**Background**

Drivers of radio-controlled crawlers and buggies need a standard-size steering servo that can push a large tyre off a rock and survive mud and splashes. We make small geared drives for models on our own lines, and will sell this digital servo under several labels, 50,000 a year.

**Goals**

- Stall torque of 30 kg cm (2.94 N m) at 7.4 V.
- 180 degrees of travel for pulses of 0.5 to 2.5 ms.
- 60 degrees in 0.2 s or less, unloaded at 7.4 V.
- An arm with link holes for 1.4 mm wire, from 18 mm or less to at least 28 mm from the axis. Steering moves against 3 kg at the outermost hole.
- No more than 1 degree of play at the arm.
- Stalls of 1 s anywhere in the travel without damage.
- Factory cost of 14 euros or less.

**Constraints**

- It hangs between two mounting posts 40.5 mm apart, relieved for the lead, on four screws of up to 4 mm at 48.5 x 10 mm.
- Room: 60 mm long and 22 mm wide for the body, which the arm may swing beyond; 30 mm below the mounting face and 25 mm above it, arm included.
- The output axis is 9.7 mm from the middle of the screw pattern, toward the lead. Customers' own arms must fit: 25-tooth spline, 5.9 mm, with an M3 screw.
- Supply of 4.8 to 7.4 V and at most 5 A, through a three-way plug at 2.54 mm pitch with the supply in the middle.
- Outdoors and wet, IP54, -10 to 60 °C.
- Mass of 80 g or less.
- Our mould tools have no side actions. Final assembly is by hand, without shims or selected parts.

The designer's answer:

**1. What the brief asks of the drive**

I put the link holes 16 to 32 mm from the axis, a little beyond the range asked for. At stall, a link at 32 mm pulls with 2.94 / 0.032 = 92 N, and one at 16 mm with 184 N. The working load is 29.4 N x 0.032 m = 0.94 N m, about a third of stall. Stall therefore sizes the teeth and bearings, and the working load sets the heat.

**2. A brushed motor and a potentiometer**

A brushless motor with a magnetic sensor would wear less, but needs a three-phase drive and a dearer sensor. The cost aim decides for a brushed can of 17 x 20 mm, 14 mN m and 3.8 A at stall and 18,500 rpm unloaded, with a 5 kilohm potentiometer. The current stays under 5 A, and the potentiometer's 220 degrees cover the travel.

With four meshes at an assumed 91% each, the torque needs a ratio of 2.94 / (0.014 x 0.686) = 306. The speed allows at most 18,500 / 50 = 370. I take 335.5: at 306 the torque would have no margin, and 335.5 covers losses of up to 11% per mesh.

**3. Four meshes folded onto two axles**

Three meshes would need 6.9 : 1 each. An 11-tooth pinion of module 0.4 would then drive a wheel about 31 mm across, in a room 22 mm wide. Four meshes fit: 10:50 at module 0.25, 11:44 and 10:45 at module 0.3, and 11:41 at module 0.4, together 335.5 : 1. At module 0.3 the first mesh would be 9:45, and its wheel would touch the output shaft.

In a row, the centre distances of 10.4, 8.25, 8.25 and 7.5 mm would put the motor's axis 24.7 mm from the middle, beyond the post. So the first and third gears share the centre axle and the second runs on a far axle. The motor comes back to 8.2 mm from the middle. Its pinion works in a window under the far axle's post, and the second wheel is a bell over that post.

**4. Steel where the force is**

The last wheel carries 2.94 / 0.0082 = 359 N. On a 4 mm face of module 0.4, with a form factor of about 0.4, that is 560 MPa at the tooth root, which rules out plastic and brass.

- The three compound pinions, third wheel and output gear are 16MnCr5, case-hardened.
- The first two wheels are 42CrMo4, hardened and tempered.
- The motor pinion carries only 11 N and is brass.

Each compound pinion is pressed into a toothed hole in its wheel. The teeth carry the torque, and both pieces can be hobbed right through.

The centre axle is 2 mm. At 2.5 mm, only about 0.13 mm would remain between bore and tooth root in the first pinion.

**5. An output shaft that does not rock**

Plain bushes need running clearance, which the arm would magnify. Two ball bearings 13.9 mm apart, on journals ground for 0.01 mm of play, leave very little. Both are 6 x 13 x 3.5 mm; the lower is sunk in a well of the deck, the upper sits in the cover.

At stall the lower one carries up to about 300 N, against a static rating of about 440 N. The upper one carries about 80 to 140 N at mid-travel, but 300 to 430 N at full lock. A bearing of 6 x 10 x 2.5 mm there would save 1 mm of height, but it bears only about 220 N and would be overloaded in stalls that the brief asks for. The larger one bears about 440 N, hardly more than the load, and has yet to prove itself in a stall at full lock. Its boss is 15.4 mm wide, and the horn's top comes to 23.2 mm above the mounting face, of 25 mm allowed.

An acetal fork in the hollow shaft springs onto the potentiometer's flats, so the sensor adds no play. A lug on the output gear meets blocks in the cover 5 degrees beyond each end of travel. The upper bearing has to pass between the blocks, so a lug that ended inside the tooth roots, clear of the hob, would meet them on only 0.6 mm. It is therefore moulded out to the tooth tips and hobbed with them, and is 4 mm wide, so that its sides fall on teeth and stay whole. Full stall there is 2.94 / 0.0076 = 387 N on 1.6 x 2.1 mm, about 115 MPa on nylon, so the controller must never drive into them.

**6. A metal waist between moulded ends**

The working load takes 1.11 A. At 7.4 / 3.8 = 1.95 ohms that makes 2.4 W in the motor. An all-nylon case would be cheaper but would hold that heat in. The middle is therefore aluminium 6063, with a cradle 0.2 mm clear of the can and heat-sink paste in the gap. To serve the cost aim it is an extrusion, machined only at its ends, and not a case milled from solid.

Covers, deck and horn are PA6-GF30. The deck carries motor, potentiometer, lower bearing and axles. Six tight pads on its spigot line the cover's seats up with its own.

**7. Keeping water out**

- The deck and the bottom cover's lip seat on ledges in the middle case before the seams close. A 0.1 mm gap remains, so the screws clamp the ledges and the 0.6 mm seal rings get a fixed squeeze.
- An O-ring seals the output shaft, and one sits under each case screw.
- A rubber strain relief fills the lead's notch.
- The board is varnished.

**8. Making the pieces at 50,000 a year**

- Covers, deck, horn and coupler: injection moulded, with at least 0.6 degrees of draft on the tall walls; short seats, edges and screw holes are straight. The deck's window is formed where the two mould halves meet, so no side action is needed.
- Middle case: extruded, sawn, recessed at both ends, anodised.
- Output gear: metal injection moulded with lug, spline and socket; then tapped, hobbed, hardened, ground at the journals and nickel plated.
- Pinions and wheels: turned and hobbed; wheels broached, steel gears hardened.
- Bushes: turned and knurled.
- Strain relief: moulded in rubber.
- Control board: four-layer FR4, assembled and varnished.
- Bought: motor, potentiometer, bearings, dowel-pin axles, screws, O-rings, connectors, lead.

**9. Assembly and service**

1. Press the pinions into their wheels and onto the motor, and the coupler into the output gear.
2. Fit bush, far axle, lower bearing, potentiometer and motor to the deck.
3. Lower the deck into the middle case, with paste in the cradle.
4. Plug the potentiometer into the board outside the case, where its wires have slack. Seat the board and solder the motor's tags.
5. Fit the centre axle, first gear, second gear, output gear and third gear, greased. An output gear half a turn out has its lug in the way of the third wheel.
6. Fit the seal and the gear cover with its bushes, bearing and shaft seal.
7. Put the strain relief, the second seal and the screws' O-rings on the bottom cover. Push the lead through and solder it to the board, varnish the joints, close the bottom cover and drive the four screws.
8. Calibrate travel. Stall the spline against a torque gauge, and set the current limit where it reads 2.94 N m. Then fit horn and screw.

No cable crosses a moving joint. For service, take off the horn and the four case screws; the gear cover then pulls off and opens the train. Changing the motor means unsoldering the board.

**10. Check against the brief**

- Stall torque: 0.014 x 335.5 x 0.686 = 3.22 N m, which covers losses of up to 11% per mesh; to be tested. Each motor's current is limited by a stall measured at calibration, so that the motor loads teeth and bearings with no more than 2.94 N m. Knocks from the wheel and the rotor's momentum in a sudden stop come on top, and are still to be worked out.
- Travel: the stops leave 190 degrees for the 180 asked. The response to pulses, keeping off the stops and backing off when hot rest on the controller's program, which isn't in the design yet and must be written and tested.
- Speed: 18,500 / 335.5 = 55 rpm, or 0.18 s per 60 degrees, which leaves 5 rpm for the train's drag; to be tested.
- Link holes: 16 to 32 mm, 1.5 mm wide; met.
- 3 kg at the outer hole: enough torque for steering moves. It cannot be held for good in air at 60 °C, because a thermistor backs the drive off at 70 °C. Heating to be tested.
- Play: estimated at 0.8 degrees with the axles in their true places; to be tested. A seat 0.06 mm out, as its zone allows, adds 2 x 0.06 x tan 20° / 8.2, or 0.3 degrees, and misses the 1 degree, so the zone must shrink.
- Stall anywhere: not met yet, as two gears' flanks are overloaded, and with hardly any margin in the upper bearing. At full lock, with the link in the innermost hole, it sees 184 x 1.68 + 131 x 0.54 = 380 N along the case, where 131 N is the push of the teeth apart, and 359 x 0.54 = 194 N across it. Together that is about 430 N, against a static rating of about 440 N. To be settled before release:
  - The motor pinion's press fit must not slip at 14 mN m.
  - The upper bearing must take 430 N at full lock, with a rating of 440 N. If the arm swings toward the lead, link and teeth add up, by their levers, to 184 x 1.68 + 359 x 0.54, or about 500 N. That is over the rating and stays open: the upper bearing must be stronger, or the buyer must agree to instructions that keep the arm over the body at mid-travel.
  - The third wheel's flanks see an estimated 2,500 to 2,800 MPa, and the output gear's about 2,500 to 2,650 MPa. Case-hardened steel bears about 2,400 MPa for few loads, so their faces of 1.9 and 4 mm must be widened first.
  - The centre axle, taken as a simple beam, sees 208 N x 6.6 mm / 0.785 mm³ = 1,750 MPa. The gear's long bore spreads that load. How far must be worked out before release, as a pin of 550 HV breaks at about 1,800 MPa; a thicker one needs a larger first pinion.
- Room: 54.5 mm long, 20 wide, 27.1 below and 23.2 above the mounting face; met.
- Posts, screw pattern, axis and spline: met, with a 40 mm body for 40.5 mm, 4.4 mm holes for 4 mm screws at 48.5 x 10 mm, the axis at 9.7 mm, and 25 teeth on 5.9 mm with M3.
- Supply and plug: at most 3.8 A at stall, of 5 A allowed, with reversals held by the current limit; 2.54 mm plug, red in the middle; met.
- IP54 and -10 to 60 °C: to be tested.
- Mass: estimated at 73 g for the pieces, 4 g for the lead and 1 g for the board's parts, together 78 g of the 80 g allowed; to be weighed.
- Cost: not costed, so the 14 euros aren't shown; quotes are needed before release. The brushed motor, potentiometer, extruded case and moulded output gear serve it.
- No side actions, shims or selected parts: met.

design.py (build123d, millimetres) builds the pieces and their assembly, and ends with product, the parts list, where each made piece names the folder of its shop programs. Its other words: bodies: what moves as one, the first standing still; joins: how the copies of a body hold; joints: a tree, each at 0 in the pose drawn; couples: gears, screws, belts and cables; cables: drawn only; order: each copy with the way it comes from, and how far; show: about six seconds of the product at work; yearly: how many are made in a year; spec: the ratings, loads, sizes and flows of such a product; drives: what moves each axis; tools: tool points with their payload; tolerances: datums, sizes and fits that matter, by piece. Part 1 of 2:

FILE: design.py
"""Standard-size 30 kg cm digital RC servo: brushed motor, four steel spur meshes, potentiometer, 180 degrees of travel."""

from math import acos, asin, cos, degrees, pi, radians, sin, tan
from typing import NamedTuple

from build123d import *


class Gear(NamedTuple):
    """Involute teeth, with the first tooth on +x."""
    module: float
    teeth: int
    shift: float
    pressure_angle: float = 20
    backlash: float = 0.02
    short: float = 0  # modules by which the tips are turned down, for a land of 0.4 modules

    @property
    def pitch_r(self):
        return self.module * self.teeth / 2

    @property
    def tip_r(self):
        return self.pitch_r + self.module * (1 + self.shift - self.short)

    @property
    def root_r(self):
        return self.pitch_r - self.module * (1.25 - self.shift)

    @property
    def base_r(self):
        return self.pitch_r * cos(radians(self.pressure_angle))

    @property
    def stub_r(self):
        """What is left of a pinion's teeth where they are turned down to enter its wheel."""
        return round(self.pitch_r + self.module * 0.5, 2)

    @property
    def pilot_d(self):
        """The drilled hole that a wheel's toothed hole is broached from."""
        return round(2 * self.root_r + 0.6 * self.module, 1)

    def half_tooth(self, r):
        """Half of a tooth's thickness at radius r, in degrees."""
        flank, there = radians(self.pressure_angle), acos(min(self.base_r / r, 1))
        thickness = self.module * (pi / 2 + 2 * self.shift * tan(flank)) - self.backlash
        return degrees(thickness / 2 / self.pitch_r + tan(flank) - flank - tan(there) + there)

    def point(self, tooth, side, r):
        return polar(r, 360 * tooth / self.teeth + side * self.half_tooth(r))


# Case
CASE_L, CASE_W, CASE_R = 40, 20, 2
BOTTOM_H, MIDDLE_H = 5.1, 21.8
SEAM_GAP, SEAM_CHAMFER = 0.1, 0.05  # the seams stay open by this gap, so that the screws clamp the deck and the bottom lip on their ledges
SEAM_Z = BOTTOM_H + MIDDLE_H + 2 * SEAM_GAP
DRAFT, LEAD_IN, ROOT_R = 0.6, 0.3, 0.4
SCREW_X, SCREW_Y = 17.2, 7.2
SCREW_HEAD_D, SCREW_HEAD_H = 4, 1.2
SCREW_D, SCREW_L, SCREW_THREAD_L = 2, 32, 8  # the shank is plain where its O-ring sits; tightened to 0.12 N m, for about 150 N
SCREW_CLEAR_D, SCREW_PILOT_D, SCREW_PILOT_H = 2.2, 1.7, 7  # the pilot is 0.85 of the screw, as glass-filled nylon wants
REGISTER_L, REGISTER_W, REGISTER_R, REGISTER_PLAY = 38, 18, 1.6, 0.1  # centres deck and bottom cover
SEAL_RING, SEAL_CORD, GLAND_W, GLAND_H = 33.5, 0.6, 0.75, 0.46  # case seals, stretched 3.5% round deck and lip and squeezed 22%
HEIGHT_BAND, GLAND_BAND, SEAT_ZONE = 0.065, 0.02, 0.12  # tolerances of the deck's thickness, the glands' depth and the places of the shafts

# Gear train, 335.5 : 1; levels are heights above the upper seam
MOTOR_PINION, FIRST_WHEEL = Gear(0.25, 10, 0.45, short=0.15), Gear(0.25, 50, -0.45, backlash=0.07, short=0.05)  # with room for the scatter of the motor's seat
FIRST_PINION, SECOND_WHEEL = Gear(0.3, 11, 0.4, short=0.1), Gear(0.3, 44, -0.4)
SECOND_PINION, THIRD_WHEEL = Gear(0.3, 10, 0.45, short=0.15), Gear(0.3, 45, -0.45)
THIRD_PINION, OUTPUT_WHEEL = Gear(0.4, 11, 0.4, short=0.1), Gear(0.4, 41, -0.4)
OUTPUT_X = -9.7
CENTRE_X = OUTPUT_X + OUTPUT_WHEEL.pitch_r + THIRD_PINION.pitch_r
FAR_X = CENTRE_X + THIRD_WHEEL.pitch_r + SECOND_PINION.pitch_r
MOTOR_X = CENTRE_X + FIRST_WHEEL.pitch_r + MOTOR_PINION.pitch_r
FIRST_T, SECOND_T, THIRD_T, OUTPUT_T = 1, 1.2, 1.9, 4  # face widths
MOTOR_PINION_L, FIRST_PINION_L, SECOND_PINION_L, THIRD_PINION_L = 1.4, 3, 4.1, 6.7
BELL_D, BELL_BORE, BELL_T = 8.4, 6.6, 1.8  # the second wheel is a bell over the post
WHEEL_GAP, END_PLAY, STUB_LEAD = 0.4, 0.25, 0.15
STUB_PRESS, STUB_CLEAR, MOUTH_ANGLE = 0.005, 0.02, 120  # a hard pinion is tight in its softer wheel on each flank, and free at the tips, so that its bore stays true
CENTRE_AXLE_D, CENTRE_AXLE_L, FAR_AXLE_D, FAR_AXLE_L = 2, 14, 1.5, 10  # ISO 8734 pins
FAST_PLAY, SLOW_PLAY = 0.04, 0.02  # lapped bores of the first two gears and of the third, greased like the teeth
BUSH_PLAY, POST_PRESS = 0.01, 0.01  # the axles push into the bushes, and the far one is pressed into its post
BUSH_D, BUSH_L, BUSH_LEAD, FLANGE_D, FLANGE_T, BUSH_PRESS = 4, 1.8, 0.2, 4.7, 0.3, 0.04  # the shank is knurled
DECK_DEPTH, DECK_T = 3, 2
FLOOR_Z = DECK_T - DECK_DEPTH
FIRST_Z = FLOOR_Z + FLANGE_T
SECOND_Z = FIRST_Z + FIRST_T + WHEEL_GAP
THIRD_Z = FIRST_Z + FIRST_PINION_L
TRAIN_TOP = THIRD_Z + THIRD_PINION_L
POST_Z = TRAIN_TOP - SECOND_PINION_L
BUSH_Z = TRAIN_TOP + END_PLAY + FLANGE_T
OUTPUT_Z = TRAIN_TOP - THIRD_T - WHEEL_GAP - OUTPUT_T

# Output shaft
TRAVEL, OVERTRAVEL, STALL_TORQUE = 180, 5, 2.94  # degrees, degrees, N m
SPLINE, SPLINE_D, SPLINE_L, SPLINE_Z = Gear(0.22, 25, 0.6, 30, 0), 5.9, 3.8, 18.8  # standard 25T servo spline, and its top
HORN_THREAD, HORN_THREAD_L, HORN_DRILL_D, HORN_DRILL_L = 3, 6, 2.5, 7.5
BEARING_BORE, UPPER_D, UPPER_W, LOWER_D, LOWER_W = 6, 13, 3.5, 13, 3.5  # two open 686 ball bearings: one in the cover, one sunk in the deck
UPPER_Z, LOWER_Z = TRAIN_TOP + WHEEL_GAP, FLOOR_Z - LOWER_W
UPPER_SHOULDER, LOWER_SHOULDER, RING_RELIEF = 0.3, 0.6, 0.2  # a shoulder bears on one ring only
SEAT_PRESS, JOURNAL_PLAY, OUTPUT_PLAY = 0.06, 0.01, 0.15  # the bearings are tight in the nylon and slip onto the ground journals; end play
SHAFT_END_Z = LOWER_Z + 0.1
LUG_W, LUG_GAP = 4, 0.3  # stop lug on the output gear; at this width its sides fall on teeth, and the hob leaves them whole
SHAFT_RING, SHAFT_CORD, SHAFT_SEAL_D, LIP_T, LIP_HOLE_D = 5.8, 1, 7.6, 0.6, 6.3  # O-ring, stretched 3% and squeezed 20%

# Coupler: a fork in the hollow end of the output shaft, whose prongs spring onto the potentiometer's flats
COUPLER_D, COUPLER_FLATS, COUPLER_HEAD, COUPLER_PRESS, COUPLER_Z = 4.3, 3.2, 1.8, 0.06, 0
PRONG_L, PRONG_ENTRY, PRONG_SPRING = 4.2, 1.6, 0.04  # each prong is bent by PRONG_SPRING, and presses with about 5 N
SHAFT_BORE, SHAFT_CORE_D = 4.7, 2.6
COUPLER_GATE_W = 1.2  # a groove in one flat sinks the gate mark

# Gear cover; heights above the upper seam
LEDGE_H, ROOF_H, BOSS_H = 12.6, 13, 14.8
PEAK_FROM, PEAK_TO = -13.7, -3.4
LEDGE_LEAD_H, LEDGE_FAR_H, COVER_R = 9.8, 8, 1.5
ROOF_W, ROOF_FROM, ROOF_TO, BEVEL_FOOT, ROOF_DRAFT = 18.3, -19.4, 16.3, 19, 2.5
BOSS_D, SKIRT_D, SKIRT_H, BOSS_BLEND, EDGE_R = 15.4, 18.8, 10.4, 0.5, 0.25
TAB_SPAN, TAB_T, TAB_R = 54.5, 2.2, 1.8
MOUNT_X, MOUNT_Y, MOUNT_D, MOUNT_SLOT = 48.5, 10, 4.4, 2.6  # standard servo mounting pattern
RIB_L, RIB_H, RIB_T = 5.8, 2.5, 0.9
ROOM_L, ROOM_W, LOFT_W, ROOF_T = 37, 17.6, 15.6, 1.4
SEAT_WALL, BUSH_WALL, BUSH_HOLE_H, SPINE_T, STOP_T = 1.2, 1.8, 2.2, 1.2, 5.4

# Gear deck
SPIGOT_H, SPIGOT_T, SPIGOT_PLAY = 1.2, 1.3, 0.2
PAD_W, PAD_PITCH, PAD_PRESS = 5, 14, 0.06  # six pads on the spigot are tight in the gear cover
POST_D, POST_CLEAR, SOCKET_H, PINION_ROOM_D = 6, 0.2, 3.4, 4.1
WELL_D, WELL_FLOOR = 15.2, 1.4  # the well of the lower bearing
POT_Z = LOWER_Z - WELL_FLOOR
POT_BOSS_D, SMALL_PILOT_D, SMALL_CLEAR_D = 3.4, 1.3, 1.8
SMALL_SCREW_D, SMALL_HEAD_D, SMALL_HEAD_H = 1.6, 3.2, 1.3  # screws of motor and potentiometer
LEG_X, LEG_Y, LEG_D = -13.5, 6.6, 1.8  # two legs that the board's lead end seats on
DECK_SCREW_D = 2.1  # close round the screws, which leaves a wall behind the seal's corners
GATE_RECESS, GATE_RECESS_W = 0.4, 2.4  # sinks the gate mark

# Middle case
CASE_WALL, CRADLE_T, CHANNEL_D, CHANNEL_WALL, CHANNEL_MOUTH = 1.4, 1.3, 2.4, 1.2, 11.6
MOTOR_PLAY = 0.2  # filled with heat-sink paste

# Bottom cover
CORNER_RECESS, RECESS_H, BOTTOM_DRAFT, BOTTOM_R, RIM_CHAMFER = 4.9, 1.3, 1.5, 0.3, 0.15
FLOOR_T, LIP_H, LIP_W, STEP_SIZE, STEP_H, PILLAR_SIZE = 1.1, 1.1, 0.9, 5.9, 2.5, 5.1
PIP_X, PIP_D, PIP_TIP_D, PIP_CRUSH = -13.9, 1.6, 0.4, 0.04  # crush pips that hold the board against the deck's legs
SCREW_RING, SCREW_CORD, SCREW_SEAL_D, SCREW_SEAL_H = 1.9, 0.5, 2.8, 0.65  # O-rings under the screw heads

# Strain relief and lead
LEAD_Z, RELIEF_W, RELIEF_H, RELIEF_OUT = 3.3, 6.2, 3.6, 5.8
NOTCH_W, NOTCH_DROP, COLLAR_W, COLLAR_T, RELIEF_SQUEEZE = 5.6, 1.5, 7, 1, 0.15
NOTCH_L = (CASE_L - REGISTER_L + REGISTER_PLAY) / 2  # the collar carries the line of the lip across the notch
BACKING_T, BACKING_GAP = 1, 5  # ribs behind the collar
CORE_D, CORE_PITCH, CORE_GRIP, WIRE_D = 1.3, 1.6, 0.15, 0.7  # 22 AWG lead, 30 AWG potentiometer wires
PLUG_L, PLUG_W, PLUG_H, PLUG_PITCH, PLUG_CRIMP_L = 14, 7.9, 2.6, 2.54, 3  # three-way servo plug
PLUG_X, PLUG_Y, LOOP_Y = -6, 16, 12.4  # where plug and lead lie

# Horn
HORN_ANGLE = 45
SOCKET_DEPTH, HORN_WEB, HORN_SCREW_L = 3.5, 1.2, 6
NECK_D, NECK_H = 9.5, 2.2
HUB_D, HUB_T, HUB_BEVEL_W, HUB_BEVEL_H, ARM_T, ARM_DROP = 13.8, 5.7, 0.5, 0.8, 3.2, 1
RAMP_FROM, RAMP_TO, HORN_REACH, TIP_W, TIP_BULGE, TIP_R = 6.6, 11.4, 36, 10.4, 2.2, 2.5
HORN_HOLES, HOLE_FIRST, HOLE_PITCH, HOLE_D = 6, 16, 3.2, 1.5
HORN_RECESS_D = 6.6
CORING_L, CORING_W, CORING_X, CORING_Y, CORING_SKIN = 6, 3, 8.8, 2.5, 2.2  # pockets under the ramp

# Motor, potentiometer and board
MOTOR_D, MOTOR_L, MOTOR_SHAFT_D, NOSE_D, NOSE_H, NOSE_PLAY = 17, 20, 1.5, 4.6, 0.8, 0.04
END_CAP_D, END_CAP_L, FOOT_D, FOOT_H, FOOT_PITCH = 16.2, 2.4, 1.6, 0.4, 9.4  # the board seats on four feet of the motor's end cap
MOTOR_PRESS, MOTOR_SCREW_Y, MOTOR_SCREW_L, MOTOR_FACE_T, TAG_Y, TAG_W, TAG_L = 0.02, 5.2, 4, 2.6, 5.7, 1.4, 2.2
MOTOR_PINION_TOP = SECOND_Z - END_PLAY
POT_W, POT_H, POT_SHAFT_D, POT_FLATS, POT_EAR_Y, POT_EAR_T, POT_SCREW_L = 9.6, 4.4, 3, 2, 6.7, 0.5, 4
POT_PIN_X, POT_PIN_PITCH, POT_PIN_L = 3.8, 2.5, 1.5
BOARD_L, BOARD_W, BOARD_T, BOARD_R, TAG_HOLE_D = 29, 15.2, 1, 0.8, TAG_W + 0.3
BOARD_TOP = SEAM_Z - DECK_DEPTH - MOTOR_L - FOOT_H
BOARD_Z = BOARD_TOP - BOARD_T
LEAD_PAD_X, LEAD_PAD_PITCH = -12.6, 2.1  # on the underside
BULK_X = -10.4  # the bulk capacitor, 6.3 across and 5.4 high, stands 5 clear of the motor's cradle
JST_X, JST_PITCH, JST_L, JST_W, JST_H, JST_WALL, JST_MATED_H = -4.6, 1, 5, 2.9, 4.25, 0.45, 6.3  # JST SH socket and plug of the potentiometer
SLACK_LOW, SLACK_HIGH = 10.2, 15.6  # the fold in the potentiometer's wires, which lets them reach 15 beyond the case

UP, DOWN = (0, 0, 1), (0, 0, -1)
BOTTOM = (Align.CENTER, Align.CENTER, Align.MIN)
TOP = (Align.CENTER, Align.CENTER, Align.MAX)


def polar(r, angle):
    return r * cos(radians(angle)), r * sin(radians(angle))


def level(z):
    return Plane.XY.offset(z)


def screw_places():
    return GridLocations(2 * SCREW_X, 2 * SCREW_Y, 2, 2)


def teeth(gear, tip_r=None):
    """The outline of a gear, with its tips turned down to tip_r if that is given."""
    tip_r = tip_r or gear.tip_r
    start = max(gear.base_r, gear.root_r)
    with BuildLine(mode=Mode.PRIVATE) as tooth:
        for side in (-1, 1):
            ThreePointArc(*[gear.point(0, side, r) for r in (start, (start + tip_r) / 2, tip_r)])
            if start > gear.root_r:
                Line(gear.point(0, side, gear.root_r), gear.point(0, side, start))
        RadiusArc(gear.point(0, 1, tip_r), gear.point(0, -1, tip_r), tip_r)
        RadiusArc(gear.point(1, -1, gear.root_r), gear.point(0, 1, gear.root_r), gear.root_r)
    return Face(Wire([edge.rotate(Axis.Z, 360 * k / gear.teeth) for k in range(gear.teeth) for edge in tooth.edges()]))


def tight_teeth(pinion):
    """A pinion's teeth less the interference: the form of the broach for its wheel."""
    return pinion._replace(backlash=pinion.backlash + 2 * STUB_PRESS)


def ledge_line(drop=0.0):
    """Side view of the cover's side walls: a peak beside the output, falling to both ends."""
    end = CASE_L / 2
    return [(-end, -1), (end, -1), (end, LEDGE_FAR_H - drop), (PEAK_TO, LEDGE_H - drop), (PEAK_FROM, LEDGE_H - drop), (-end, LEDGE_LEAD_H - drop)]


def roof_line(foot, wall=0.0):
    """Side view of the raised roof: a slope over the lead end, a steep bevel over the far end."""
    fall = (LEDGE_H - LEDGE_LEAD_H) / (CASE_L / 2 + PEAK_FROM)
    bevel = (BEVEL_FOOT - ROOF_TO) / (ROOF_H - LEDGE_FAR_H)
    top, far, peak = ROOF_H - wall, ROOF_TO - 0.6 * wall, PEAK_FROM + 0.2 * wall
    return [(ROOF_FROM - 0.1, foot), (far + bevel * (top - foot), foot), (far, top), (peak, top), (ROOF_FROM, top - fall * (peak - ROOF_FROM))]


def gear_cover_skin():
    """The outside of the gear cover: walls, raised roof, boss, tabs and ribs."""
    roof_foot = LEDGE_FAR_H - 0.5
    with BuildPart(mode=Mode.PRIVATE) as walls:
        with BuildSketch():
            RectangleRounded(CASE_L, CASE_W, COVER_R)
        extrude(amount=ROOF_H, taper=DRAFT)
        with BuildSketch(Plane.XZ):
            Polygon(*ledge_line(), align=None)
        extrude(amount=CASE_W, both=True, mode=Mode.INTERSECT)
        ledges = walls.faces().filter_by(lambda f: f.normal_at().Z > 0.5)
        fillet([e for e in ledges.edges() if abs(e.center().Y) > 1 or abs(e.center().X) > CASE_L / 2 - 1], EDGE_R)
    with BuildPart(mode=Mode.PRIVATE) as roof:
        with BuildSketch(Plane.XZ):
            Polygon(*roof_line(roof_foot), align=None)
        extrude(amount=CASE_W, both=True)
        with BuildSketch(Plane.YZ):
            with Locations((0, ROOF_H)):
                Trapezoid(ROOF_W + 2 * ROOF_H * tan(radians(ROOF_DRAFT)), ROOF_H, 90 - ROOF_DRAFT, align=(Align.CENTER, Align.MAX))
        extrude(amount=CASE_L, both=True, mode=Mode.INTERSECT)
        fillet(roof.edges().filter_by(lambda e: abs(e.center().X) > ROOF_TO and abs(e.tangent_at().Z) > 0.7), 0.6)
        fillet(roof.edges().filter_by(lambda e: e.bounding_box().min.Z > LEDGE_LEAD_H), 0.2)
    with BuildPart(mode=Mode.PRIVATE) as tabs:
        with BuildSketch():
            RectangleRounded(TAB_SPAN, CASE_W, TAB_R)
        extrude(amount=TAB_T, taper=DRAFT)
        with BuildSketch():
            with GridLocations(MOUNT_X, MOUNT_Y, 2, 2):
                Circle(MOUNT_D / 2)
            with GridLocations(TAB_SPAN, MOUNT_Y, 2, 2):
                Rectangle(TAB_SPAN - MOUNT_X, MOUNT_SLOT)
        extrude(amount=TAB_T, mode=Mode.SUBTRACT)
        fillet(tabs.faces().sort_by(Axis.Z)[-1].edges(), EDGE_R)
    with BuildPart(mode=Mode.PRIVATE) as skin:
        add(roof.part)
        with BuildSketch(Plane.XZ.shift_origin((OUTPUT_X, 0, 0))) as boss:
            foot = (BOSS_D / 2 + 0.05, ROOF_H + EDGE_R)
            Polygon((0, SKIRT_H), (SKIRT_D / 2, SKIRT_H), foot, (BOSS_D / 2, BOSS_H), (0, BOSS_H), align=None)
            fillet(boss.vertices().group_by(Axis.Y)[-1].sort_by(Axis.X)[-1], 0.3)
            fillet(boss.vertices().sort_by_distance((*foot, 0))[0], BOSS_BLEND)
        revolve(axis=Axis((OUTPUT_X, 0, 0), (0, 0, 1)))
        add([walls.part, tabs.part])
        with BuildSketch(Plane.XZ):
            root = CASE_L / 2 - 0.2
            Polygon((root, TAB_T), (CASE_L / 2 + RIB_L, TAB_T), (root, TAB_T + RIB_H), align=None)
            mirror(about=Plane.YZ)
        extrude(amount=RIB_T / 2, both=True)
    return skin.part


def gear_room():
    """The hollow of the gear cover, before its seats and stops."""
    with BuildPart(mode=Mode.PRIVATE) as room:
        with BuildSketch():
            SlotOverall(ROOM_L, ROOM_W)
        extrude(amount=ROOF_H, taper=DRAFT)
        with BuildSketch(Plane.XZ):
            Polygon(*ledge_line(ROOF_T - 0.4), align=None)
        extrude(amount=CASE_W, both=True, mode=Mode.INTERSECT)
        with BuildSketch():
            SlotOverall(ROOM_L - ROOM_W + LOFT_W, LOFT_W)
        extrude(amount=ROOF_H, taper=DRAFT)
        with BuildSketch(Plane.XZ):
            Polygon(*roof_line(-1, ROOF_T), align=None)
        extrude(amount=CASE_W, both=True, mode=Mode.INTERSECT)
    return room.part


def make_gear_cover():
    stop_z = OUTPUT_Z + OUTPUT_T + LUG_GAP
    seat_top = UPPER_Z + UPPER_W
    with BuildPart() as room:
        add(gear_room())
        # Seat of the upper bearing, and bosses of the axle bushes on a spine, with ribs that take the forces of teeth and stops
        with BuildSketch(level(UPPER_Z)):
            with Locations((OUTPUT_X, 0)):
                Circle(UPPER_D / 2 + SEAT_WALL)
        extrude(amount=ROOF_H - UPPER_Z, taper=-DRAFT, mode=Mode.SUBTRACT)
        with BuildSketch(level(BUSH_Z)):
            with Locations((CENTRE_X, 0), (FAR_X, 0)):
                Circle(BUSH_D / 2 + BUSH_WALL)
                Rectangle(SPINE_T, CASE_W)
            with Locations((OUTPUT_X, 0)):
                Rectangle(FAR_X - OUTPUT_X, SPINE_T, align=(Align.MIN, Align.CENTER))
            with Locations((OUTPUT_X + LUG_W, 0)):
                with GridLocations(0, UPPER_D - 2 * SPINE_T, 1, 2):
                    Rectangle(CENTRE_X - OUTPUT_X - LUG_W, SPINE_T, align=(Align.MIN, Align.CENTER))
        extrude(amount=ROOF_H - BUSH_Z, mode=Mode.SUBTRACT)
        # Two blocks that the stop lug meets, face to face, beyond the ends of travel
        with BuildSketch(level(stop_z)):
            with Locations(Location((OUTPUT_X, 0), 180 - TRAVEL / 2 - OVERTRAVEL)):
                with Locations((0, -LUG_W / 2)):
                    Rectangle(CASE_W / 2, STOP_T, align=(Align.MIN, Align.MAX))
                Circle(UPPER_D / 2 + LEAD_IN + 0.05, mode=Mode.SUBTRACT)
            with Locations((CENTRE_X, 0)):
                Circle(THIRD_WHEEL.tip_r + WHEEL_GAP, mode=Mode.SUBTRACT)
            mirror(about=Plane.XZ)
        extrude(amount=ROOF_H - stop_z, taper=-DRAFT, mode=Mode.SUBTRACT)
    with BuildPart() as cover:
        add(gear_cover_skin())
        add(room.part, mode=Mode.SUBTRACT)
        with BuildSketch(Plane.XZ.shift_origin((OUTPUT_X, 0, 0))):
            seat, relief, seal, lip = (UPPER_D - SEAT_PRESS) / 2, UPPER_D / 2 - UPPER_SHOULDER - 0.1, SHAFT_SEAL_D / 2, LIP_HOLE_D / 2
            Polygon((0, UPPER_Z), (seat + LEAD_IN, UPPER_Z), (seat, UPPER_Z + LEAD_IN), (seat, seat_top), (relief, seat_top), (relief, seat_top + RING_RELIEF),
                    (seal, seat_top + RING_RELIEF), (seal, BOSS_H - LIP_T), (lip, BOSS_H - LIP_T), (lip, BOSS_H), (0, BOSS_H), align=None)
        revolve(axis=Axis((OUTPUT_X, 0, 0), (0, 0, 1)), mode=Mode.SUBTRACT)
        with Locations((CENTRE_X, 0, BUSH_Z), (FAR_X, 0, BUSH_Z)):
            Cylinder(BUSH_D / 2, BUSH_HOLE_H, align=BOTTOM, mode=Mode.SUBTRACT)
        with screw_places():
            Cylinder(SCREW_PILOT_D / 2, SCREW_PILOT_H, align=BOTTOM, mode=Mode.SUBTRACT)
            Cone(SCREW_CLEAR_D / 2, SCREW_PILOT_D / 2, 0.5, align=BOTTOM, mode=Mode.SUBTRACT)
    return cover.part


def deck_post():
    """The post of the far axle, hollowed on one side for the first wheel."""
    with BuildPart(mode=Mode.PRIVATE) as post:
        with BuildSketch(level(FLOOR_Z)):
            with Locations((FAR_X, 0)):
                Circle(POST_D / 2)
            with Locations((CENTRE_X, 0)):
                Circle(FIRST_WHEEL.tip_r + POST_CLEAR, mode=Mode.SUBTRACT)
        extrude(amount=POST_Z - FLOOR_Z, taper=DRAFT)
    return post.part


def pinion_room():
    """The pocket under the post in which the motor pinion turns."""
    with BuildPart(mode=Mode.PRIVATE) as room:
        with BuildSketch(level(-DECK_DEPTH)):
            with Locations((MOTOR_X, 0)):
                Circle(PINION_ROOM_D / 2)
        extrude(amount=DECK_DEPTH + SECOND_Z + 0.1, taper=DRAFT)
    return room.part


def seal_spigot():
    """The outline of the deck and of the bottom cover's lip: it passes outside the screws, and a case seal is stretched round it."""
    return REGISTER_L - REGISTER_PLAY, REGISTER_W - REGISTER_PLAY, REGISTER_R - REGISTER_PLAY / 2


def spigot_pads():
    """Where the deck's spigot is tight in the gear cover: two pads on each side, and one at each end."""
    with BuildPart(mode=Mode.PRIVATE) as pads:
        with BuildSketch():
            SlotOverall(ROOM_L + PAD_PRESS, ROOM_W + PAD_PRESS)
        extrude(amount=SPIGOT_H, taper=DRAFT)
        chamfer(pads.faces().sort_by(Axis.Z)[-1].edges(), LEAD_IN)
        with BuildSketch():
            Rectangle(CASE_L, PAD_W)
            with GridLocations(PAD_PITCH, 0, 2, 1):
                Rectangle(PAD_W, CASE_W)
        extrude(amount=SPIGOT_H, mode=Mode.INTERSECT)
    return pads.part


def make_gear_deck():
    """Its origin lies in the shoulders that the gear cover bears on."""
    ear_z, leg_z, slope = POT_Z - POT_H + POT_EAR_T, BOARD_TOP - SEAM_Z, tan(radians(DRAFT))
    with BuildPart() as deck:
        with BuildSketch():
            RectangleRounded(*seal_spigot())
            with screw_places():
                Circle(DECK_SCREW_D / 2, mode=Mode.SUBTRACT)
            with Locations((seal_spigot()[0] / 2, 0)):
                Rectangle(2 * GATE_RECESS, GATE_RECESS_W, mode=Mode.SUBTRACT)
        extrude(amount=-DECK_DEPTH)
        # Spigot that centres the gear cover
        with BuildSketch():
            SlotOverall(ROOM_L - SPIGOT_PLAY, ROOM_W - SPIGOT_PLAY)
        extrude(amount=SPIGOT_H)
        chamfer(deck.faces().sort_by(Axis.Z)[-1].edges(), LEAD_IN)
        add(spigot_pads())
        with BuildSketch(level(FLOOR_Z)):
            SlotOverall(ROOM_L - SPIGOT_PLAY - 2 * SPIGOT_T, ROOM_W - SPIGOT_PLAY - 2 * SPIGOT_T)
        extrude(amount=SPIGOT_H - FLOOR_Z, mode=Mode.SUBTRACT)
        fillet(deck.edges().filter_by_position(Axis.Z, FLOOR_Z - 0.01, FLOOR_Z + 0.01), ROOT_R)
        # Underside: the well of the lower bearing, the bosses of the potentiometer and the legs for the board
        with BuildSketch(level(-DECK_DEPTH)):
            with Locations((OUTPUT_X, 0)):
                Circle(WELL_D / 2)
        extrude(amount=POT_Z + DECK_DEPTH, taper=DRAFT)
        for x, y, z, d in ((OUTPUT_X, POT_EAR_Y, ear_z, POT_BOSS_D), (LEG_X, LEG_Y, leg_z, LEG_D)):
            with Locations((x, y, z), (x, -y, z)):
                Cone(d / 2, d / 2 - (z + DECK_DEPTH) * slope, -z - DECK_DEPTH, align=BOTTOM)
        # Seat of the lower bearing, and under it that of the potentiometer's nose
        with BuildSketch(Plane.XZ.shift_origin((OUTPUT_X, 0, 0))):
            seat, relief, nose = (LOWER_D - SEAT_PRESS) / 2, LOWER_D / 2 - LOWER_SHOULDER, (NOSE_D + NOSE_PLAY) / 2
            Polygon((0, POT_Z), (nose + LEAD_IN, POT_Z), (nose, POT_Z + LEAD_IN), (nose, LOWER_Z - RING_RELIEF), (relief, LOWER_Z - RING_RELIEF), (relief, LOWER_Z),
                    (seat, LOWER_Z), (seat, FLOOR_Z - LEAD_IN), (seat + LEAD_IN, FLOOR_Z), (0, FLOOR_Z), align=None)
        revolve(axis=Axis((OUTPUT_X, 0, 0), (0, 0, 1)), mode=Mode.SUBTRACT)
        # Post and sockets of the two axles
        add(deck_post())
        add(pinion_room(), mode=Mode.SUBTRACT)
        with Locations((FAR_X, 0, POST_Z)):
            Cylinder((FAR_AXLE_D - POST_PRESS) / 2, SOCKET_H, align=TOP, mode=Mode.SUBTRACT)
        with Locations((CENTRE_X, 0, FLOOR_Z)):
            Cylinder(BUSH_D / 2, DECK_T, align=TOP, mode=Mode.SUBTRACT)
        # Seat of the motor's nose, and the screws of motor and potentiometer
        with Locations((MOTOR_X, 0, -DECK_DEPTH)):
            Cylinder(nose, NOSE_H + 0.2, align=BOTTOM, mode=Mode.SUBTRACT)
        with Locations((MOTOR_X, 0, FLOOR_Z)):
            with GridLocations(0, 2 * MOTOR_SCREW_Y, 1, 2):
                Cylinder(SMALL_CLEAR_D / 2, DECK_T, align=TOP, mode=Mode.SUBTRACT)
        with Locations((OUTPUT_X, POT_EAR_Y, ear_z), (OUTPUT_X, -POT_EAR_Y, ear_z)):
            Cylinder(SMALL_PILOT_D / 2, POT_SCREW_L + 0.2, align=BOTTOM, mode=Mode.SUBTRACT)
    return deck.part


def case_profile():
    """The extrusion: a room for the electronics, a cradle for the motor, and a channel for the screws at each end."""
    cradle_r = MOTOR_D / 2 + MOTOR_PLAY
    with BuildSketch(mode=Mode.PRIVATE) as rooms:
        with Locations((CHANNEL_D / 2 + CHANNEL_WALL - SCREW_X, 0)):
            Rectangle(SCREW_X + MOTOR_X - CHANNEL_D, CASE_W - 2 * CASE_WALL, align=(Align.MIN, Align.CENTER))
        with Locations((-SCREW_X, 0)):
            Rectangle(2 * CHANNEL_D, CHANNEL_MOUTH, align=(Align.MIN, Align.CENTER))
        with Locations((MOTOR_X, 0)):
            Circle(cradle_r + CRADLE_T, mode=Mode.SUBTRACT)
            Circle(cradle_r)
        with GridLocations(2 * SCREW_X, 0, 2, 1):
            SlotCenterToCenter(2 * SCREW_Y, CHANNEL_D, rotation=90)
        fillet(rooms.vertices().filter_by(lambda v: abs(v.Y) > 1 and abs(abs(v.Y) - SCREW_Y) > 0.01), 0.5)
    with BuildSketch(mode=Mode.PRIVATE) as profile:
        RectangleRounded(CASE_L, CASE_W, CASE_R)
        add(rooms.sketch, mode=Mode.SUBTRACT)
    return profile.sketch


def seal_line(out):
    """Length, width and corner radius of a line that runs round the gland of a case seal, so far out from its inner wall."""
    length, width, radius = seal_spigot()
    return length + 2 * out, width + 2 * out, radius + out


def make_middle_case():
    with BuildPart() as case:
        extrude(case_profile(), amount=MIDDLE_H)
        chamfer([e for f in case.faces().filter_by(Plane.XY) for e in f.outer_wire().edges()], SEAM_CHAMFER)
        for end, depth in ((Plane.XY, LIP_H), (Plane((0, 0, MIDDLE_H), x_dir=(1, 0, 0), z_dir=(0, 0, -1)), DECK_DEPTH)):
            with BuildSketch(end):
                RectangleRounded(REGISTER_L, REGISTER_W, REGISTER_R)
            extrude(amount=depth - SEAM_GAP, mode=Mode.SUBTRACT)
            with BuildSketch(end):
                RectangleRounded(*seal_line(GLAND_W))
            extrude(amount=GLAND_H - SEAM_GAP, mode=Mode.SUBTRACT)
    return case.part


def lead_notch(grow=0.0):
    """The U in the bottom cover's end wall that holds the strain relief's neck, about the lead's axis."""
    with BuildSketch(Plane.YZ, mode=Mode.PRIVATE) as notch:
        with Locations((0, -NOTCH_DROP - grow)):
            Trapezoid(NOTCH_W + 2 * grow, BOTTOM_H + SEAM_GAP - LEAD_Z + NOTCH_DROP + 2 * grow, 90 + 3, align=(Align.CENTER, Align.MIN))
        fillet(notch.vertices().group_by(Axis.Y)[0], 1.3)
    return notch.sketch


def lead_notch_room():
    """The notch through the wall, and a little beyond its outer face."""
    with BuildPart(mode=Mode.PRIVATE) as room:
        extrude(lead_notch(), amount=NOTCH_L, both=True)
        with BuildSketch(Plane.XZ):
            Polygon((-NOTCH_L, -LEAD_Z), (0, -LEAD_Z), (-0.3, LEAD_Z), (-NOTCH_L, LEAD_Z), align=None)
        extrude(amount=NOTCH_W, both=True, mode=Mode.SUBTRACT)
    return room.part


def make_bottom_cover():
    lip_l, lip_w, _ = seal_spigot()
    slot_t = COLLAR_T + 0.05
    with BuildPart() as cover:
        with BuildSketch(level(BOTTOM_H)):
            RectangleRounded(CASE_L, CASE_W, CASE_R)
        extrude(amount=-BOTTOM_H, taper=BOTTOM_DRAFT)
        chamfer(cover.faces().sort_by(Axis.Z)[-1].edges(), RIM_CHAMFER)
        with BuildSketch(level(RECESS_H)):
            with GridLocations(CASE_L, CASE_W, 2, 2):
                RectangleRounded(2 * CORNER_RECESS, 2 * CORNER_RECESS, SCREW_HEAD_D / 2)
        extrude(amount=-RECESS_H, taper=-BOTTOM_DRAFT, mode=Mode.SUBTRACT)
        fillet(cover.faces().sort_by(Axis.Z)[0].edges(), BOTTOM_R)
        # Lip: it seats on the ledge of the middle case, and is the inner wall of the seal
        with BuildSketch(level(BOTTOM_H)):
            RectangleRounded(*seal_spigot())
        extrude(amount=LIP_H)
        chamfer(cover.faces().sort_by(Axis.Z)[-1].edges(), RIM_CHAMFER)
        # Hollow, with a step at each corner, and two ribs behind the strain relief's collar
        for floor, corner, radius in ((FLOOR_T, STEP_SIZE, 2.5), (STEP_H, PILLAR_SIZE, 2)):
            with BuildSketch(level(floor)):
                Rectangle(lip_l - 2 * LIP_W - 0.1, lip_w - 2 * LIP_W - 0.1)
                with GridLocations(CASE_L, CASE_W, 2, 2):
                    RectangleRounded(2 * corner, 2 * corner, radius, mode=Mode.SUBTRACT)
                with Locations((-CASE_L / 2, CASE_W / 2), (-CASE_L / 2, -CASE_W / 2)):
                    Rectangle(2 * (NOTCH_L + slot_t + BACKING_T), CASE_W - BACKING_GAP, mode=Mode.SUBTRACT)
            extrude(amount=BOTTOM_H + LIP_H - floor, taper=-DRAFT, mode=Mode.SUBTRACT)
        with Locations((MOTOR_X, 0, BOARD_TOP)):
            Cylinder(END_CAP_D / 2 + MOTOR_PLAY, BOTTOM_H, align=BOTTOM, mode=Mode.SUBTRACT)
        with Locations((PIP_X, LEG_Y, FLOOR_T), (PIP_X, -LEG_Y, FLOOR_T)):
            Cone(PIP_D / 2, PIP_TIP_D / 2, BOARD_Z + PIP_CRUSH - FLOOR_T, align=BOTTOM)
        # Notch and slot of the strain relief
        with Locations((-CASE_L / 2, 0, LEAD_Z)):
            add(lead_notch_room(), mode=Mode.SUBTRACT)
        with BuildSketch(level(FLOOR_T)):
            with Locations((-CASE_L / 2 + NOTCH_L, 0)):
                Rectangle(slot_t, COLLAR_W + 0.1, align=(Align.MIN, Align.CENTER))
        extrude(amount=BOTTOM_H + LIP_H, taper=-DRAFT, mode=Mode.SUBTRACT)
        with Locations((0, 0, RECESS_H)):
            with screw_places():
                Cylinder(SCREW_CLEAR_D / 2, BOTTOM_H, align=BOTTOM, mode=Mode.SUBTRACT)
                Cylinder(SCREW_SEAL_D / 2, SCREW_SEAL_H, align=BOTTOM, mode=Mode.SUBTRACT)
    return cover.part


def make_strain_relief():
    """Its origin lies on the lead's axis, in the end face of the case."""
    with BuildPart() as relief:
        with BuildSketch(Plane.YZ):
            SlotOverall(RELIEF_W, RELIEF_H)
        extrude(amount=-RELIEF_OUT, taper=DRAFT)
        fillet(relief.faces().sort_by(Axis.X)[0].edges(), 0.3)
        extrude(lead_notch(RELIEF_SQUEEZE), amount=NOTCH_L, dir=(1, 0, 0))
        with BuildSketch(Plane.YZ.offset(NOTCH_L)):
            with Locations((0, FLOOR_T + 0.1 - LEAD_Z)):
                RectangleRounded(COLLAR_W, BOTTOM_H + LIP_H - FLOOR_T - 0.2, 0.8, align=(Align.CENTER, Align.MIN))
        extrude(amount=COLLAR_T)
        with BuildSketch(Plane.YZ):
            with GridLocations(CORE_PITCH, 0, 3, 1):
                Circle((CORE_D - CORE_GRIP) / 2)
        extrude(amount=RELIEF_OUT, both=True, mode=Mode.SUBTRACT)
    return relief.part


def horn_plan():
    flank = degrees(asin((HUB_D - TIP_W) / 2 / (HORN_REACH - TIP_BULGE)))
    root, tip = polar(HUB_D / 2, 90 - flank), (HORN_REACH - TIP_BULGE, TIP_W / 2)
    with BuildSketch(level(NECK_H), mode=Mode.PRIVATE) as plan:
        with BuildLine():
            ThreePointArc(root, (-HUB_D / 2, 0), (root[0], -root[1]))
            ThreePointArc(tip, (HORN_REACH, 0), (tip[0], -tip[1]))
            Line(root, tip)
            Line((root[0], -root[1]), (tip[0], -tip[1]))
        make_face()
        fillet(plan.vertices().group_by(Axis.X)[-1], TIP_R)
    return plan.sketch


def make_horn():
    top = NECK_H + HUB_T
    arm_top = top - ARM_DROP
    arm_low = arm_top - ARM_T
    with BuildPart() as horn:
        extrude(horn_plan(), amount=HUB_T, dir=UP)
        draft(horn.faces().filter_by(Plane.XY, reverse=True), level(NECK_H), DRAFT)
        # The hub's bevels run out along the ramps
        for end in (0, -1):
            face = horn.faces().sort_by(Axis.Z)[end]
            chamfer(face.edges(), HUB_BEVEL_W, HUB_BEVEL_H, reference=face)
        with BuildSketch(Plane.XZ):
            Polygon((-HUB_D, NECK_H), (RAMP_FROM, NECK_H), (RAMP_TO, arm_low), (HORN_REACH + 1, arm_low),
                    (HORN_REACH + 1, arm_top), (RAMP_TO, arm_top), (RAMP_FROM, top), (-HUB_D, top), align=None)
        extrude(amount=HUB_D, both=True, mode=Mode.INTERSECT)
        with BuildSketch(Plane.XZ) as neck:
            Polygon((0, 0), (NECK_D / 2 - 0.05, 0), (NECK_D / 2, NECK_H), (0, NECK_H), align=None)
            fillet(neck.vertices().group_by(Axis.Y)[0].sort_by(Axis.X)[-1], ROOT_R)
        revolve(axis=Axis.Z)
        fillet(horn.edges().filter_by(GeomType.CIRCLE).filter_by(lambda e: abs(e.radius - NECK_D / 2) < 0.01), ROOT_R)
        # Socket for the 25T spline, screw hole and recess
        extrude(teeth(SPLINE, SPLINE_D / 2), amount=SOCKET_DEPTH, dir=UP, mode=Mode.SUBTRACT)
        with BuildSketch(Plane.XZ):
            hole, recess, seat = HORN_THREAD / 2 + 0.1, HORN_RECESS_D / 2, SOCKET_DEPTH + HORN_WEB
            Polygon((0, 0), (SPLINE_D / 2 + 0.1, 0), (hole, SPLINE_D / 2 + 0.1 - hole), (hole, seat), (recess - 0.1, seat), (recess, top - 0.2),
                    (recess + 0.2, top), (0, top), align=None)
        revolve(axis=Axis.Z, mode=Mode.SUBTRACT)
        with BuildSketch(level(arm_top - CORING_SKIN)):
            with Locations((CORING_X, 0)):
                with GridLocations(0, 2 * CORING_Y, 1, 2):
                    RectangleRounded(CORING_L, CORING_W, 1)
        extrude(amount=-HUB_T, taper=-2 * DRAFT, mode=Mode.SUBTRACT)
        with Locations(*[(HOLE_FIRST + k * HOLE_PITCH, 0, arm_top) for k in range(HORN_HOLES)]):
            Hole(HOLE_D / 2)
    return horn.part


def pinion(gear, bore_d, length, stub, stub_on_top=False):
    """A hobbed pinion that runs on an axle; over the length stub its teeth are turned down to enter the wheel."""
    with BuildPart() as part:
        extrude(teeth(gear), amount=length, dir=UP)
        with BuildSketch(Plane.XZ):
            bore = bore_d / 2
            line = [(bore, 0), (gear.stub_r - STUB_LEAD, 0), (gear.stub_r, STUB_LEAD), (gear.stub_r, stub),
                    (gear.tip_r + 1, stub), (gear.tip_r + 1, length), (bore, length)]
            Polygon(*[(r, length - z if stub_on_top else z) for r, z in line], align=None)
        revolve(axis=Axis.Z, mode=Mode.INTERSECT)
    return part.part


def wheel(gear, face, its_pinion, height=None, from_below=False):
    """A hobbed wheel with a countersunk, toothed hole for its pinion; with a height, a bell that carries the hole in its crown."""
    top, hole_r = height or face, its_pinion.stub_r + STUB_CLEAR
    with BuildPart() as part:
        extrude(teeth(gear), amount=face, dir=UP)
        if height:
            Cylinder(BELL_D / 2, height, align=BOTTOM)
            Cylinder(BELL_BORE / 2, height - BELL_T, align=BOTTOM, mode=Mode.SUBTRACT)
        extrude(teeth(tight_teeth(its_pinion), hole_r), amount=top, dir=UP, mode=Mode.SUBTRACT)
        with Locations(Rot(180, 0, 0) if from_below else Pos(0, 0, top)):
            CounterSinkHole(its_pinion.pilot_d / 2, hole_r + STUB_CLEAR, top, MOUTH_ANGLE)
    return part.part


def make_motor_pinion():
    with BuildPart() as part:
        extrude(teeth(MOTOR_PINION), amount=MOTOR_PINION_L, dir=UP)
        Hole((MOTOR_SHAFT_D - MOTOR_PRESS) / 2)
    return part.part


def make_first_pinion():
    return pinion(FIRST_PINION, CENTRE_AXLE_D + FAST_PLAY, FIRST_PINION_L, FIRST_T)


def make_second_pinion():
    return pinion(SECOND_PINION, FAR_AXLE_D + FAST_PLAY, SECOND_PINION_L, BELL_T)


def make_third_pinion():
    return pinion(THIRD_PINION, CENTRE_AXLE_D + SLOW_PLAY, THIRD_PINION_L, THIRD_T, stub_on_top=True)


def make_first_wheel():
    return wheel(FIRST_WHEEL, FIRST_T, FIRST_PINION)


def make_second_wheel():
    return wheel(SECOND_WHEEL, SECOND_T, SECOND_PINION, POST_Z + BELL_T - SECOND_Z)


def make_third_wheel():
    return wheel(THIRD_WHEEL, THIRD_T, THIRD_PINION, from_below=True)


def coupler_section(z, less=0.0):
    with BuildSketch(level(z), mode=Mode.PRIVATE) as section:
        Circle((COUPLER_D - less) / 2)
        Rectangle(COUPLER_FLATS - less, COUPLER_D, mode=Mode.INTERSECT)
    return section.sketch


def make_coupler():
    """Its origin lies in the root of the prongs."""
    with BuildPart() as coupler:
        extrude(coupler_section(0), amount=COUPLER_HEAD)
        chamfer(coupler.faces().sort_by(Axis.Z)[-1].edges(), LEAD_IN)
        extrude(coupler_section(0), amount=-PRONG_L, taper=DRAFT)
        with Locations((COUPLER_FLATS / 2, 0, 0)):
            Box(2 * GATE_RECESS, COUPLER_GATE_W, COUPLER_HEAD, align=BOTTOM, mode=Mode.SUBTRACT)
        with BuildSketch(Plane.YZ):
            slope = tan(radians(DRAFT))
            root = POT_FLATS / 2 - PRONG_SPRING - (PRONG_L - PRONG_ENTRY + LEAD_IN) * slope
            tip = root + PRONG_L * slope
            Polygon((0, 0), (0, -PRONG_L), (tip + LEAD_IN, -PRONG_L), (tip, LEAD_IN - PRONG_L), (root, 0), align=None)
            mirror(about=Plane.YZ)
        extrude(amount=COUPLER_D, both=True, mode=Mode.SUBTRACT)
    return coupler.part


def stop_lug():
    """The lug on top of the output gear's teeth: it reaches to their tips, and is hobbed with them."""
    with BuildPart(mode=Mode.PRIVATE) as lug:
        extrude(Pos(0, 0, OUTPUT_T) * teeth(OUTPUT_WHEEL), amount=UPPER_Z - LUG_GAP - OUTPUT_Z - OUTPUT_T, dir=UP)
        Box(CASE_W, LUG_W, CASE_W, align=(Align.MAX, Align.CENTER, Align.MIN), mode=Mode.INTERSECT)
    return lug.part


def make_output_gear():
    """Wheel, shaft, stop lug and spline in one; its origin lies in the underside of the teeth."""
    shoulder, top = UPPER_Z - OUTPUT_PLAY - OUTPUT_Z, SPLINE_Z - OUTPUT_Z
    foot, end, socket = FLOOR_Z - OUTPUT_Z, SHAFT_END_Z - OUTPUT_Z, COUPLER_Z - OUTPUT_Z
    with BuildPart() as gear:
        extrude(teeth(OUTPUT_WHEEL), amount=OUTPUT_T, dir=UP)
        extrude(Pos(0, 0, top - SPLINE_L) * teeth(SPLINE, SPLINE_D / 2), amount=SPLINE_L, dir=UP)
        with BuildSketch(Plane.XZ) as shaft:
            journal, upper, lower, web = (BEARING_BORE - JOURNAL_PLAY) / 2, BEARING_BORE / 2 + UPPER_SHOULDER, BEARING_BORE / 2 + LOWER_SHOULDER, UPPER_D / 2
            roots = [(lower + 0.05, 0), (upper, OUTPUT_T)]
            Polygon((0, end), (journal - 0.2, end), (journal, end + LEAD_IN), (journal, foot), (lower, foot), roots[0], (web, 0), (web, OUTPUT_T), roots[1],
                    (upper, shoulder), (journal, shoulder), (journal, top - SPLINE_L - 0.2), (SPLINE_D / 2, top - SPLINE_L), (0, top - SPLINE_L), align=None)
            fillet([shaft.vertices().sort_by_distance(root)[0] for root in roots], 0.6)
        revolve(axis=Axis.Z)
        # Stop lug; a gear put on the potentiometer half a turn out has it in the way of the third wheel
        add(stop_lug())
        # Lead-in of the spline
        with BuildSketch(Plane.XZ):
            Polygon((SPLINE_D / 2 - LEAD_IN, top), (SPLINE_D / 2 + 0.1, top - LEAD_IN - 0.1), (SPLINE_D / 2 + 0.1, top), align=None)
        revolve(axis=Axis.Z, mode=Mode.SUBTRACT)
        # Room for the coupler's prongs, the socket of its head, and a cored hole above
        with BuildSketch(Plane.XZ):
            bore, core = SHAFT_BORE / 2, SHAFT_CORE_D / 2
            Polygon((0, end), (bore, end), (bore - 0.04, socket), (core + 0.06, socket), (core, OUTPUT_T), (0, OUTPUT_T), align=None)
        revolve(axis=Axis.Z, mode=Mode.SUBTRACT)
        extrude(coupler_section(socket, COUPLER_PRESS), amount=COUPLER_HEAD, mode=Mode.SUBTRACT)
        # M3 for the horn screw
        with BuildSketch(Plane.XZ):
            thread, drill = HORN_THREAD / 2, HORN_DRILL_D / 2
            Polygon((0, top), (thread + 0.2, top), (thread, top - 0.2), (thread, top - HORN_THREAD_L), (drill, top - HORN_THREAD_L), (drill, top - HORN_DRILL_L),
                    (0, top - HORN_DRILL_L - drill / tan(radians(70))), align=None)
        revolve(axis=Axis.Z, mode=Mode.SUBTRACT)
    return gear.part

def bush(axle_d):
    """A flanged bush for an axle's end; its origin lies in the face of the flange that seats."""
    # The knurled shank is drawn plain
    r, bore = (BUSH_D + BUSH_PRESS) / 2, (axle_d + BUSH_PLAY) / 2
    with BuildPart() as part:
        with BuildSketch(Plane.XZ):
            Polygon((bore, -BUSH_L), (r - BUSH_LEAD, -BUSH_L), (r, BUSH_LEAD - BUSH_L), (r, 0), (FLANGE_D / 2, 0), (FLANGE_D / 2, FLANGE_T),
                    (bore + STUB_LEAD, FLANGE_T), (bore, FLANGE_T - STUB_LEAD), align=None)
        revolve(axis=Axis.Z)
    return part.part


def make_centre_bush():
    return bush(CENTRE_AXLE_D)


def make_far_bush():
    return bush(FAR_AXLE_D)


def lead_pads():
    return [(LEAD_PAD_X, k * LEAD_PAD_PITCH) for k in (1, 0, -1)]


def make_control_board():
    with BuildPart() as board:
        with BuildSketch():
            RectangleRounded(BOARD_L, BOARD_W, BOARD_R)
            with Locations((MOTOR_X, TAG_Y), (MOTOR_X, -TAG_Y)):
                Circle(TAG_HOLE_D / 2, mode=Mode.SUBTRACT)
        extrude(amount=BOARD_T)
    return board.part


# Bought parts

def make_motor_can():
    """Can, magnets, end cap and tags; its origin lies in the front face. The end cap is open, so that the shaft can be backed when the pinion is pressed on."""
    with BuildPart() as can:
        with BuildSketch(Plane.XZ):
            shaft, r, magnet = MOTOR_SHAFT_D / 2 + 0.02, MOTOR_D / 2, 5.9
            Polygon((shaft, NOSE_H), (NOSE_D / 2 - 0.2, NOSE_H), (NOSE_D / 2, NOSE_H - 0.2), (NOSE_D / 2, 0), (r - 0.4, 0), (r, -0.4), (r, END_CAP_L - MOTOR_L),
                    (END_CAP_D / 2, END_CAP_L - MOTOR_L), (END_CAP_D / 2, -MOTOR_L), (2, -MOTOR_L), (2, -MOTOR_L - 0.2), (shaft, -MOTOR_L - 0.2), (shaft, 2 - MOTOR_L),
                    (r - 1.2, 2 - MOTOR_L), (r - 0.8, -14.5), (magnet, -14.5), (magnet, -MOTOR_FACE_T), (shaft, -MOTOR_FACE_T), align=None)
        revolve(axis=Axis.Z)
        with GridLocations(0, 2 * MOTOR_SCREW_Y, 1, 2):
            Cylinder(SMALL_SCREW_D / 2, MOTOR_FACE_T, align=TOP, mode=Mode.SUBTRACT)
        with Locations((0, TAG_Y, -MOTOR_L), (0, -TAG_Y, -MOTOR_L)):
            Box(TAG_W, 0.3, TAG_L, align=TOP)
        with Locations((0, 0, -MOTOR_L)):
            with GridLocations(FOOT_PITCH, FOOT_PITCH, 2, 2):
                Cylinder(FOOT_D / 2, FOOT_H, align=TOP)
    return can.part


def make_motor_rotor():
    """Shaft, armature and commutator."""
    with BuildPart() as rotor:
        with Locations((0, 0, -MOTOR_L)):
            Cylinder(MOTOR_SHAFT_D / 2, MOTOR_L + DECK_DEPTH + MOTOR_PINION_TOP, align=BOTTOM)
        with Locations((0, 0, -3)):
            Cylinder(5.6, 11, align=TOP)
            Cylinder(1.8, 14.5, align=TOP)
    return rotor.part


def make_pot_body():
    """Its origin lies in the face that seats on the deck; the back plate has two ears."""
    with BuildPart() as pot:
        with BuildSketch():
            RectangleRounded(POT_W, POT_W, 1)
        extrude(amount=-POT_H)
        Cylinder(NOSE_D / 2, NOSE_H, align=BOTTOM)
        with BuildSketch(level(-POT_H)):
            SlotCenterToCenter(2 * POT_EAR_Y, POT_BOSS_D, rotation=90)
            with GridLocations(0, 2 * POT_EAR_Y, 1, 2):
                Circle(SMALL_CLEAR_D / 2, mode=Mode.SUBTRACT)
        extrude(amount=POT_EAR_T)
        with Locations((-POT_PIN_X, 0, -POT_H)):
            with GridLocations(0, POT_PIN_PITCH, 1, 3):
                Box(0.3, 0.9, POT_PIN_L, align=TOP)
        with Locations((0, 0, NOSE_H)):
            Cylinder(POT_SHAFT_D / 2 + 0.02, POT_H, align=TOP, mode=Mode.SUBTRACT)
    return pot.part


def make_pot_shaft():
    flats_from, top = LOWER_Z - POT_Z, COUPLER_Z - PRONG_L + PRONG_ENTRY - POT_Z
    with BuildPart() as shaft:
        with Locations((0, 0, NOSE_H - POT_H)):
            Cylinder(POT_SHAFT_D / 2, POT_H - NOSE_H + flats_from, align=BOTTOM)
        with BuildSketch(level(flats_from)):
            Circle(POT_SHAFT_D / 2)
            Rectangle(POT_SHAFT_D, POT_FLATS, mode=Mode.INTERSECT)
        extrude(amount=top - flats_from)
        chamfer(shaft.faces().sort_by(Axis.Z)[-1].edges(), LEAD_IN)
    return shaft.part


def make_sensor_socket():
    """An upright shroud with a key; its origin lies on the board."""
    with BuildPart() as socket:
        Box(JST_W, JST_L, JST_H, align=BOTTOM)
        extrude(sensor_plug_section(), amount=JST_H, mode=Mode.SUBTRACT)
    return socket.part


def sensor_plug_section(grow=0.0):
    with BuildSketch(level(2 * JST_WALL), mode=Mode.PRIVATE) as section:
        Rectangle(JST_W - 2 * JST_WALL + grow, JST_L - 2 * JST_WALL + grow)
        chamfer(section.vertices().group_by(Axis.X)[-1], JST_WALL)
    return section.sketch


def make_sensor_plug():
    """It is held by friction; its origin is that of its socket."""
    with BuildPart() as plug:
        extrude(sensor_plug_section(0.02), amount=JST_MATED_H - 2 * JST_WALL)
        chamfer(plug.faces().sort_by(Axis.Z)[0].edges(), 0.2)
        with Locations((0, 0, JST_MATED_H)):
            with GridLocations(0, JST_PITCH, 1, 3):
                Box(WIRE_D + 0.1, WIRE_D + 0.1, 1.5, align=TOP, mode=Mode.SUBTRACT)
    return plug.part


def bearing_ring(outside, width, inner):
    """One ring of a miniature ball bearing."""
    split = BEARING_BORE + 0.36 * (outside - BEARING_BORE)
    with BuildPart() as ring:
        Cylinder((split if inner else outside) / 2, width, align=BOTTOM)
        Hole((BEARING_BORE if inner else split + 0.06) / 2)
        chamfer(ring.edges().filter_by(GeomType.CIRCLE).group_by(SortBy.RADIUS)[0 if inner else -1], 0.1)
    return ring.part


def make_inner_ring():
    return bearing_ring(UPPER_D, UPPER_W, True)


def make_outer_ring():
    return bearing_ring(UPPER_D, UPPER_W, False)


def dowel(d, length):
    with BuildPart() as pin:
        Cylinder(d / 2, length, align=BOTTOM)
        chamfer(pin.edges().filter_by(GeomType.CIRCLE), d / 10)
    return pin.part


def make_centre_axle():
    return dowel(CENTRE_AXLE_D, CENTRE_AXLE_L)


def make_far_axle():
    return dowel(FAR_AXLE_D, FAR_AXLE_L)


def screw(d, length, head_d, head_h, socket=None):
    """A round-headed screw with a cross recess, or a hexagon socket of that size."""
    with BuildPart() as part:
        with BuildSketch(Plane.XZ) as section:
            Polygon((0, -length), (0.38 * d, -length), (d / 2, 0.12 * d - length), (d / 2, 0), (head_d / 2, 0), (head_d / 2, head_h), (0, head_h), align=None)
            fillet(section.vertices().group_by(Axis.Y)[-1].sort_by(Axis.X)[-1], head_h * (0.85 if socket else 0.65))
        revolve(axis=Axis.Z)
        with BuildSketch(level(head_h)):
            if socket:
                RegularPolygon(socket / 2, 6, major_radius=False)
            else:
                Rectangle(d, d / 4)
                Rectangle(d / 4, d)
        extrude(amount=-0.65 * head_h, mode=Mode.SUBTRACT)
    return part.part


def make_case_screw():
    return screw(SCREW_D, SCREW_L, SCREW_HEAD_D, SCREW_HEAD_H)


def make_motor_screw():
    return screw(SMALL_SCREW_D, MOTOR_SCREW_L, SMALL_HEAD_D, SMALL_HEAD_H)


def make_pot_screw():
    return screw(SMALL_SCREW_D, POT_SCREW_L, SMALL_HEAD_D, SMALL_HEAD_H)


def make_horn_screw():
    return screw(HORN_THREAD, HORN_SCREW_L, 5.7, 1.65, socket=2)


def o_ring(bore, cord):
    with BuildPart() as ring:
        Torus((bore + cord) / 2, cord / 2)
    return ring.part


def make_shaft_seal():
    return o_ring(SHAFT_RING, SHAFT_CORD)


def make_screw_seal():
    return o_ring(SCREW_RING, SCREW_CORD)


def make_case_seal():
    """A thin O-ring, as it lies stretched round its spigot."""
    length, width, radius = seal_line(SEAL_CORD / 2)
    with BuildPart() as seal:
        with BuildSketch(mode=Mode.PRIVATE) as line:
            RectangleRounded(length, width, radius)
        with BuildSketch(Plane.YZ.shift_origin((0, width / 2, 0))):
            Circle(SEAL_CORD / 2)
        sweep(path=line.sketch.wire())
    return seal.part


def make_plug():
    """Its wires enter at x = 0; two bevelled edges key it."""
    with BuildPart() as plug:
        Box(PLUG_L, PLUG_W, PLUG_H, align=(Align.MIN, Align.CENTER, Align.MIN))
        chamfer(plug.edges().filter_by(Axis.X).group_by(Axis.Z)[-1], 0.6)
        with Locations((0, 0, PLUG_H / 2)):
            with GridLocations(0, PLUG_PITCH, 1, 3):
                Box(2 * PLUG_CRIMP_L, 1.6, 1.6, mode=Mode.SUBTRACT)
        with Locations((PLUG_L, 0, PLUG_H / 2)):
            with GridLocations(0, PLUG_PITCH, 1, 3):
                Box(12, 0.9, 0.9, mode=Mode.SUBTRACT)
    return plug.part


def meshing(gear, mate, mate_angle, toward):
    """The angle at which a gear meshes with its mate; toward is its direction from the mate's axis."""
    return (toward + 180 + (180 - (mate_angle - toward) * mate.teeth) / gear.teeth) % (360 / gear.teeth)


THIRD_ANGLE = meshing(THIRD_PINION, OUTPUT_WHEEL, HORN_ANGLE, 0)
SECOND_ANGLE = meshing(SECOND_PINION, THIRD_WHEEL, THIRD_ANGLE, 0)
FIRST_ANGLE = meshing(FIRST_PINION, SECOND_WHEEL, SECOND_ANGLE, 180)
MOTOR_ANGLE = meshing(MOTOR_PINION, FIRST_WHEEL, FIRST_ANGLE, 0)
HORN_Z = SPLINE_Z - SOCKET_DEPTH
OUTER_HOLE = polar(HOLE_FIRST + (HORN_HOLES - 1) * HOLE_PITCH, HORN_ANGLE)


def on_axis(x, z, angle=0.0):
    """A place on one of the upright axes, z above the upper seam."""
    return Location((x, 0, SEAM_Z + z), (0, 0, angle))


if __name__ == "__main__":
    flipped = Rot(180, 0, 0)
    centre_bush, case_seal, case_screw, screw_seal = make_centre_bush(), make_case_seal(), make_case_screw(), make_screw_seal()
    motor_screw, pot_screw = make_motor_screw(), make_pot_screw()
    inner_ring, outer_ring = make_inner_ring(), make_outer_ring()
    assembly = Compound(children=[
        Pos(0, 0, BOTTOM_H + SEAM_GAP) * make_middle_case(),  # Middle case-1
        Pos(0, 0, SEAM_Z) * make_gear_cover(),  # Gear cover-1
        Pos(0, 0, SEAM_Z) * make_gear_deck(),  # Gear deck-1
        Pos(0, 0, 0) * make_bottom_cover(),  # Bottom cover-1
        Pos(-CASE_L / 2, 0, LEAD_Z) * make_strain_relief(),  # Strain relief-1
        Pos(0, 0, BOARD_Z) * make_control_board(),  # Control board-1
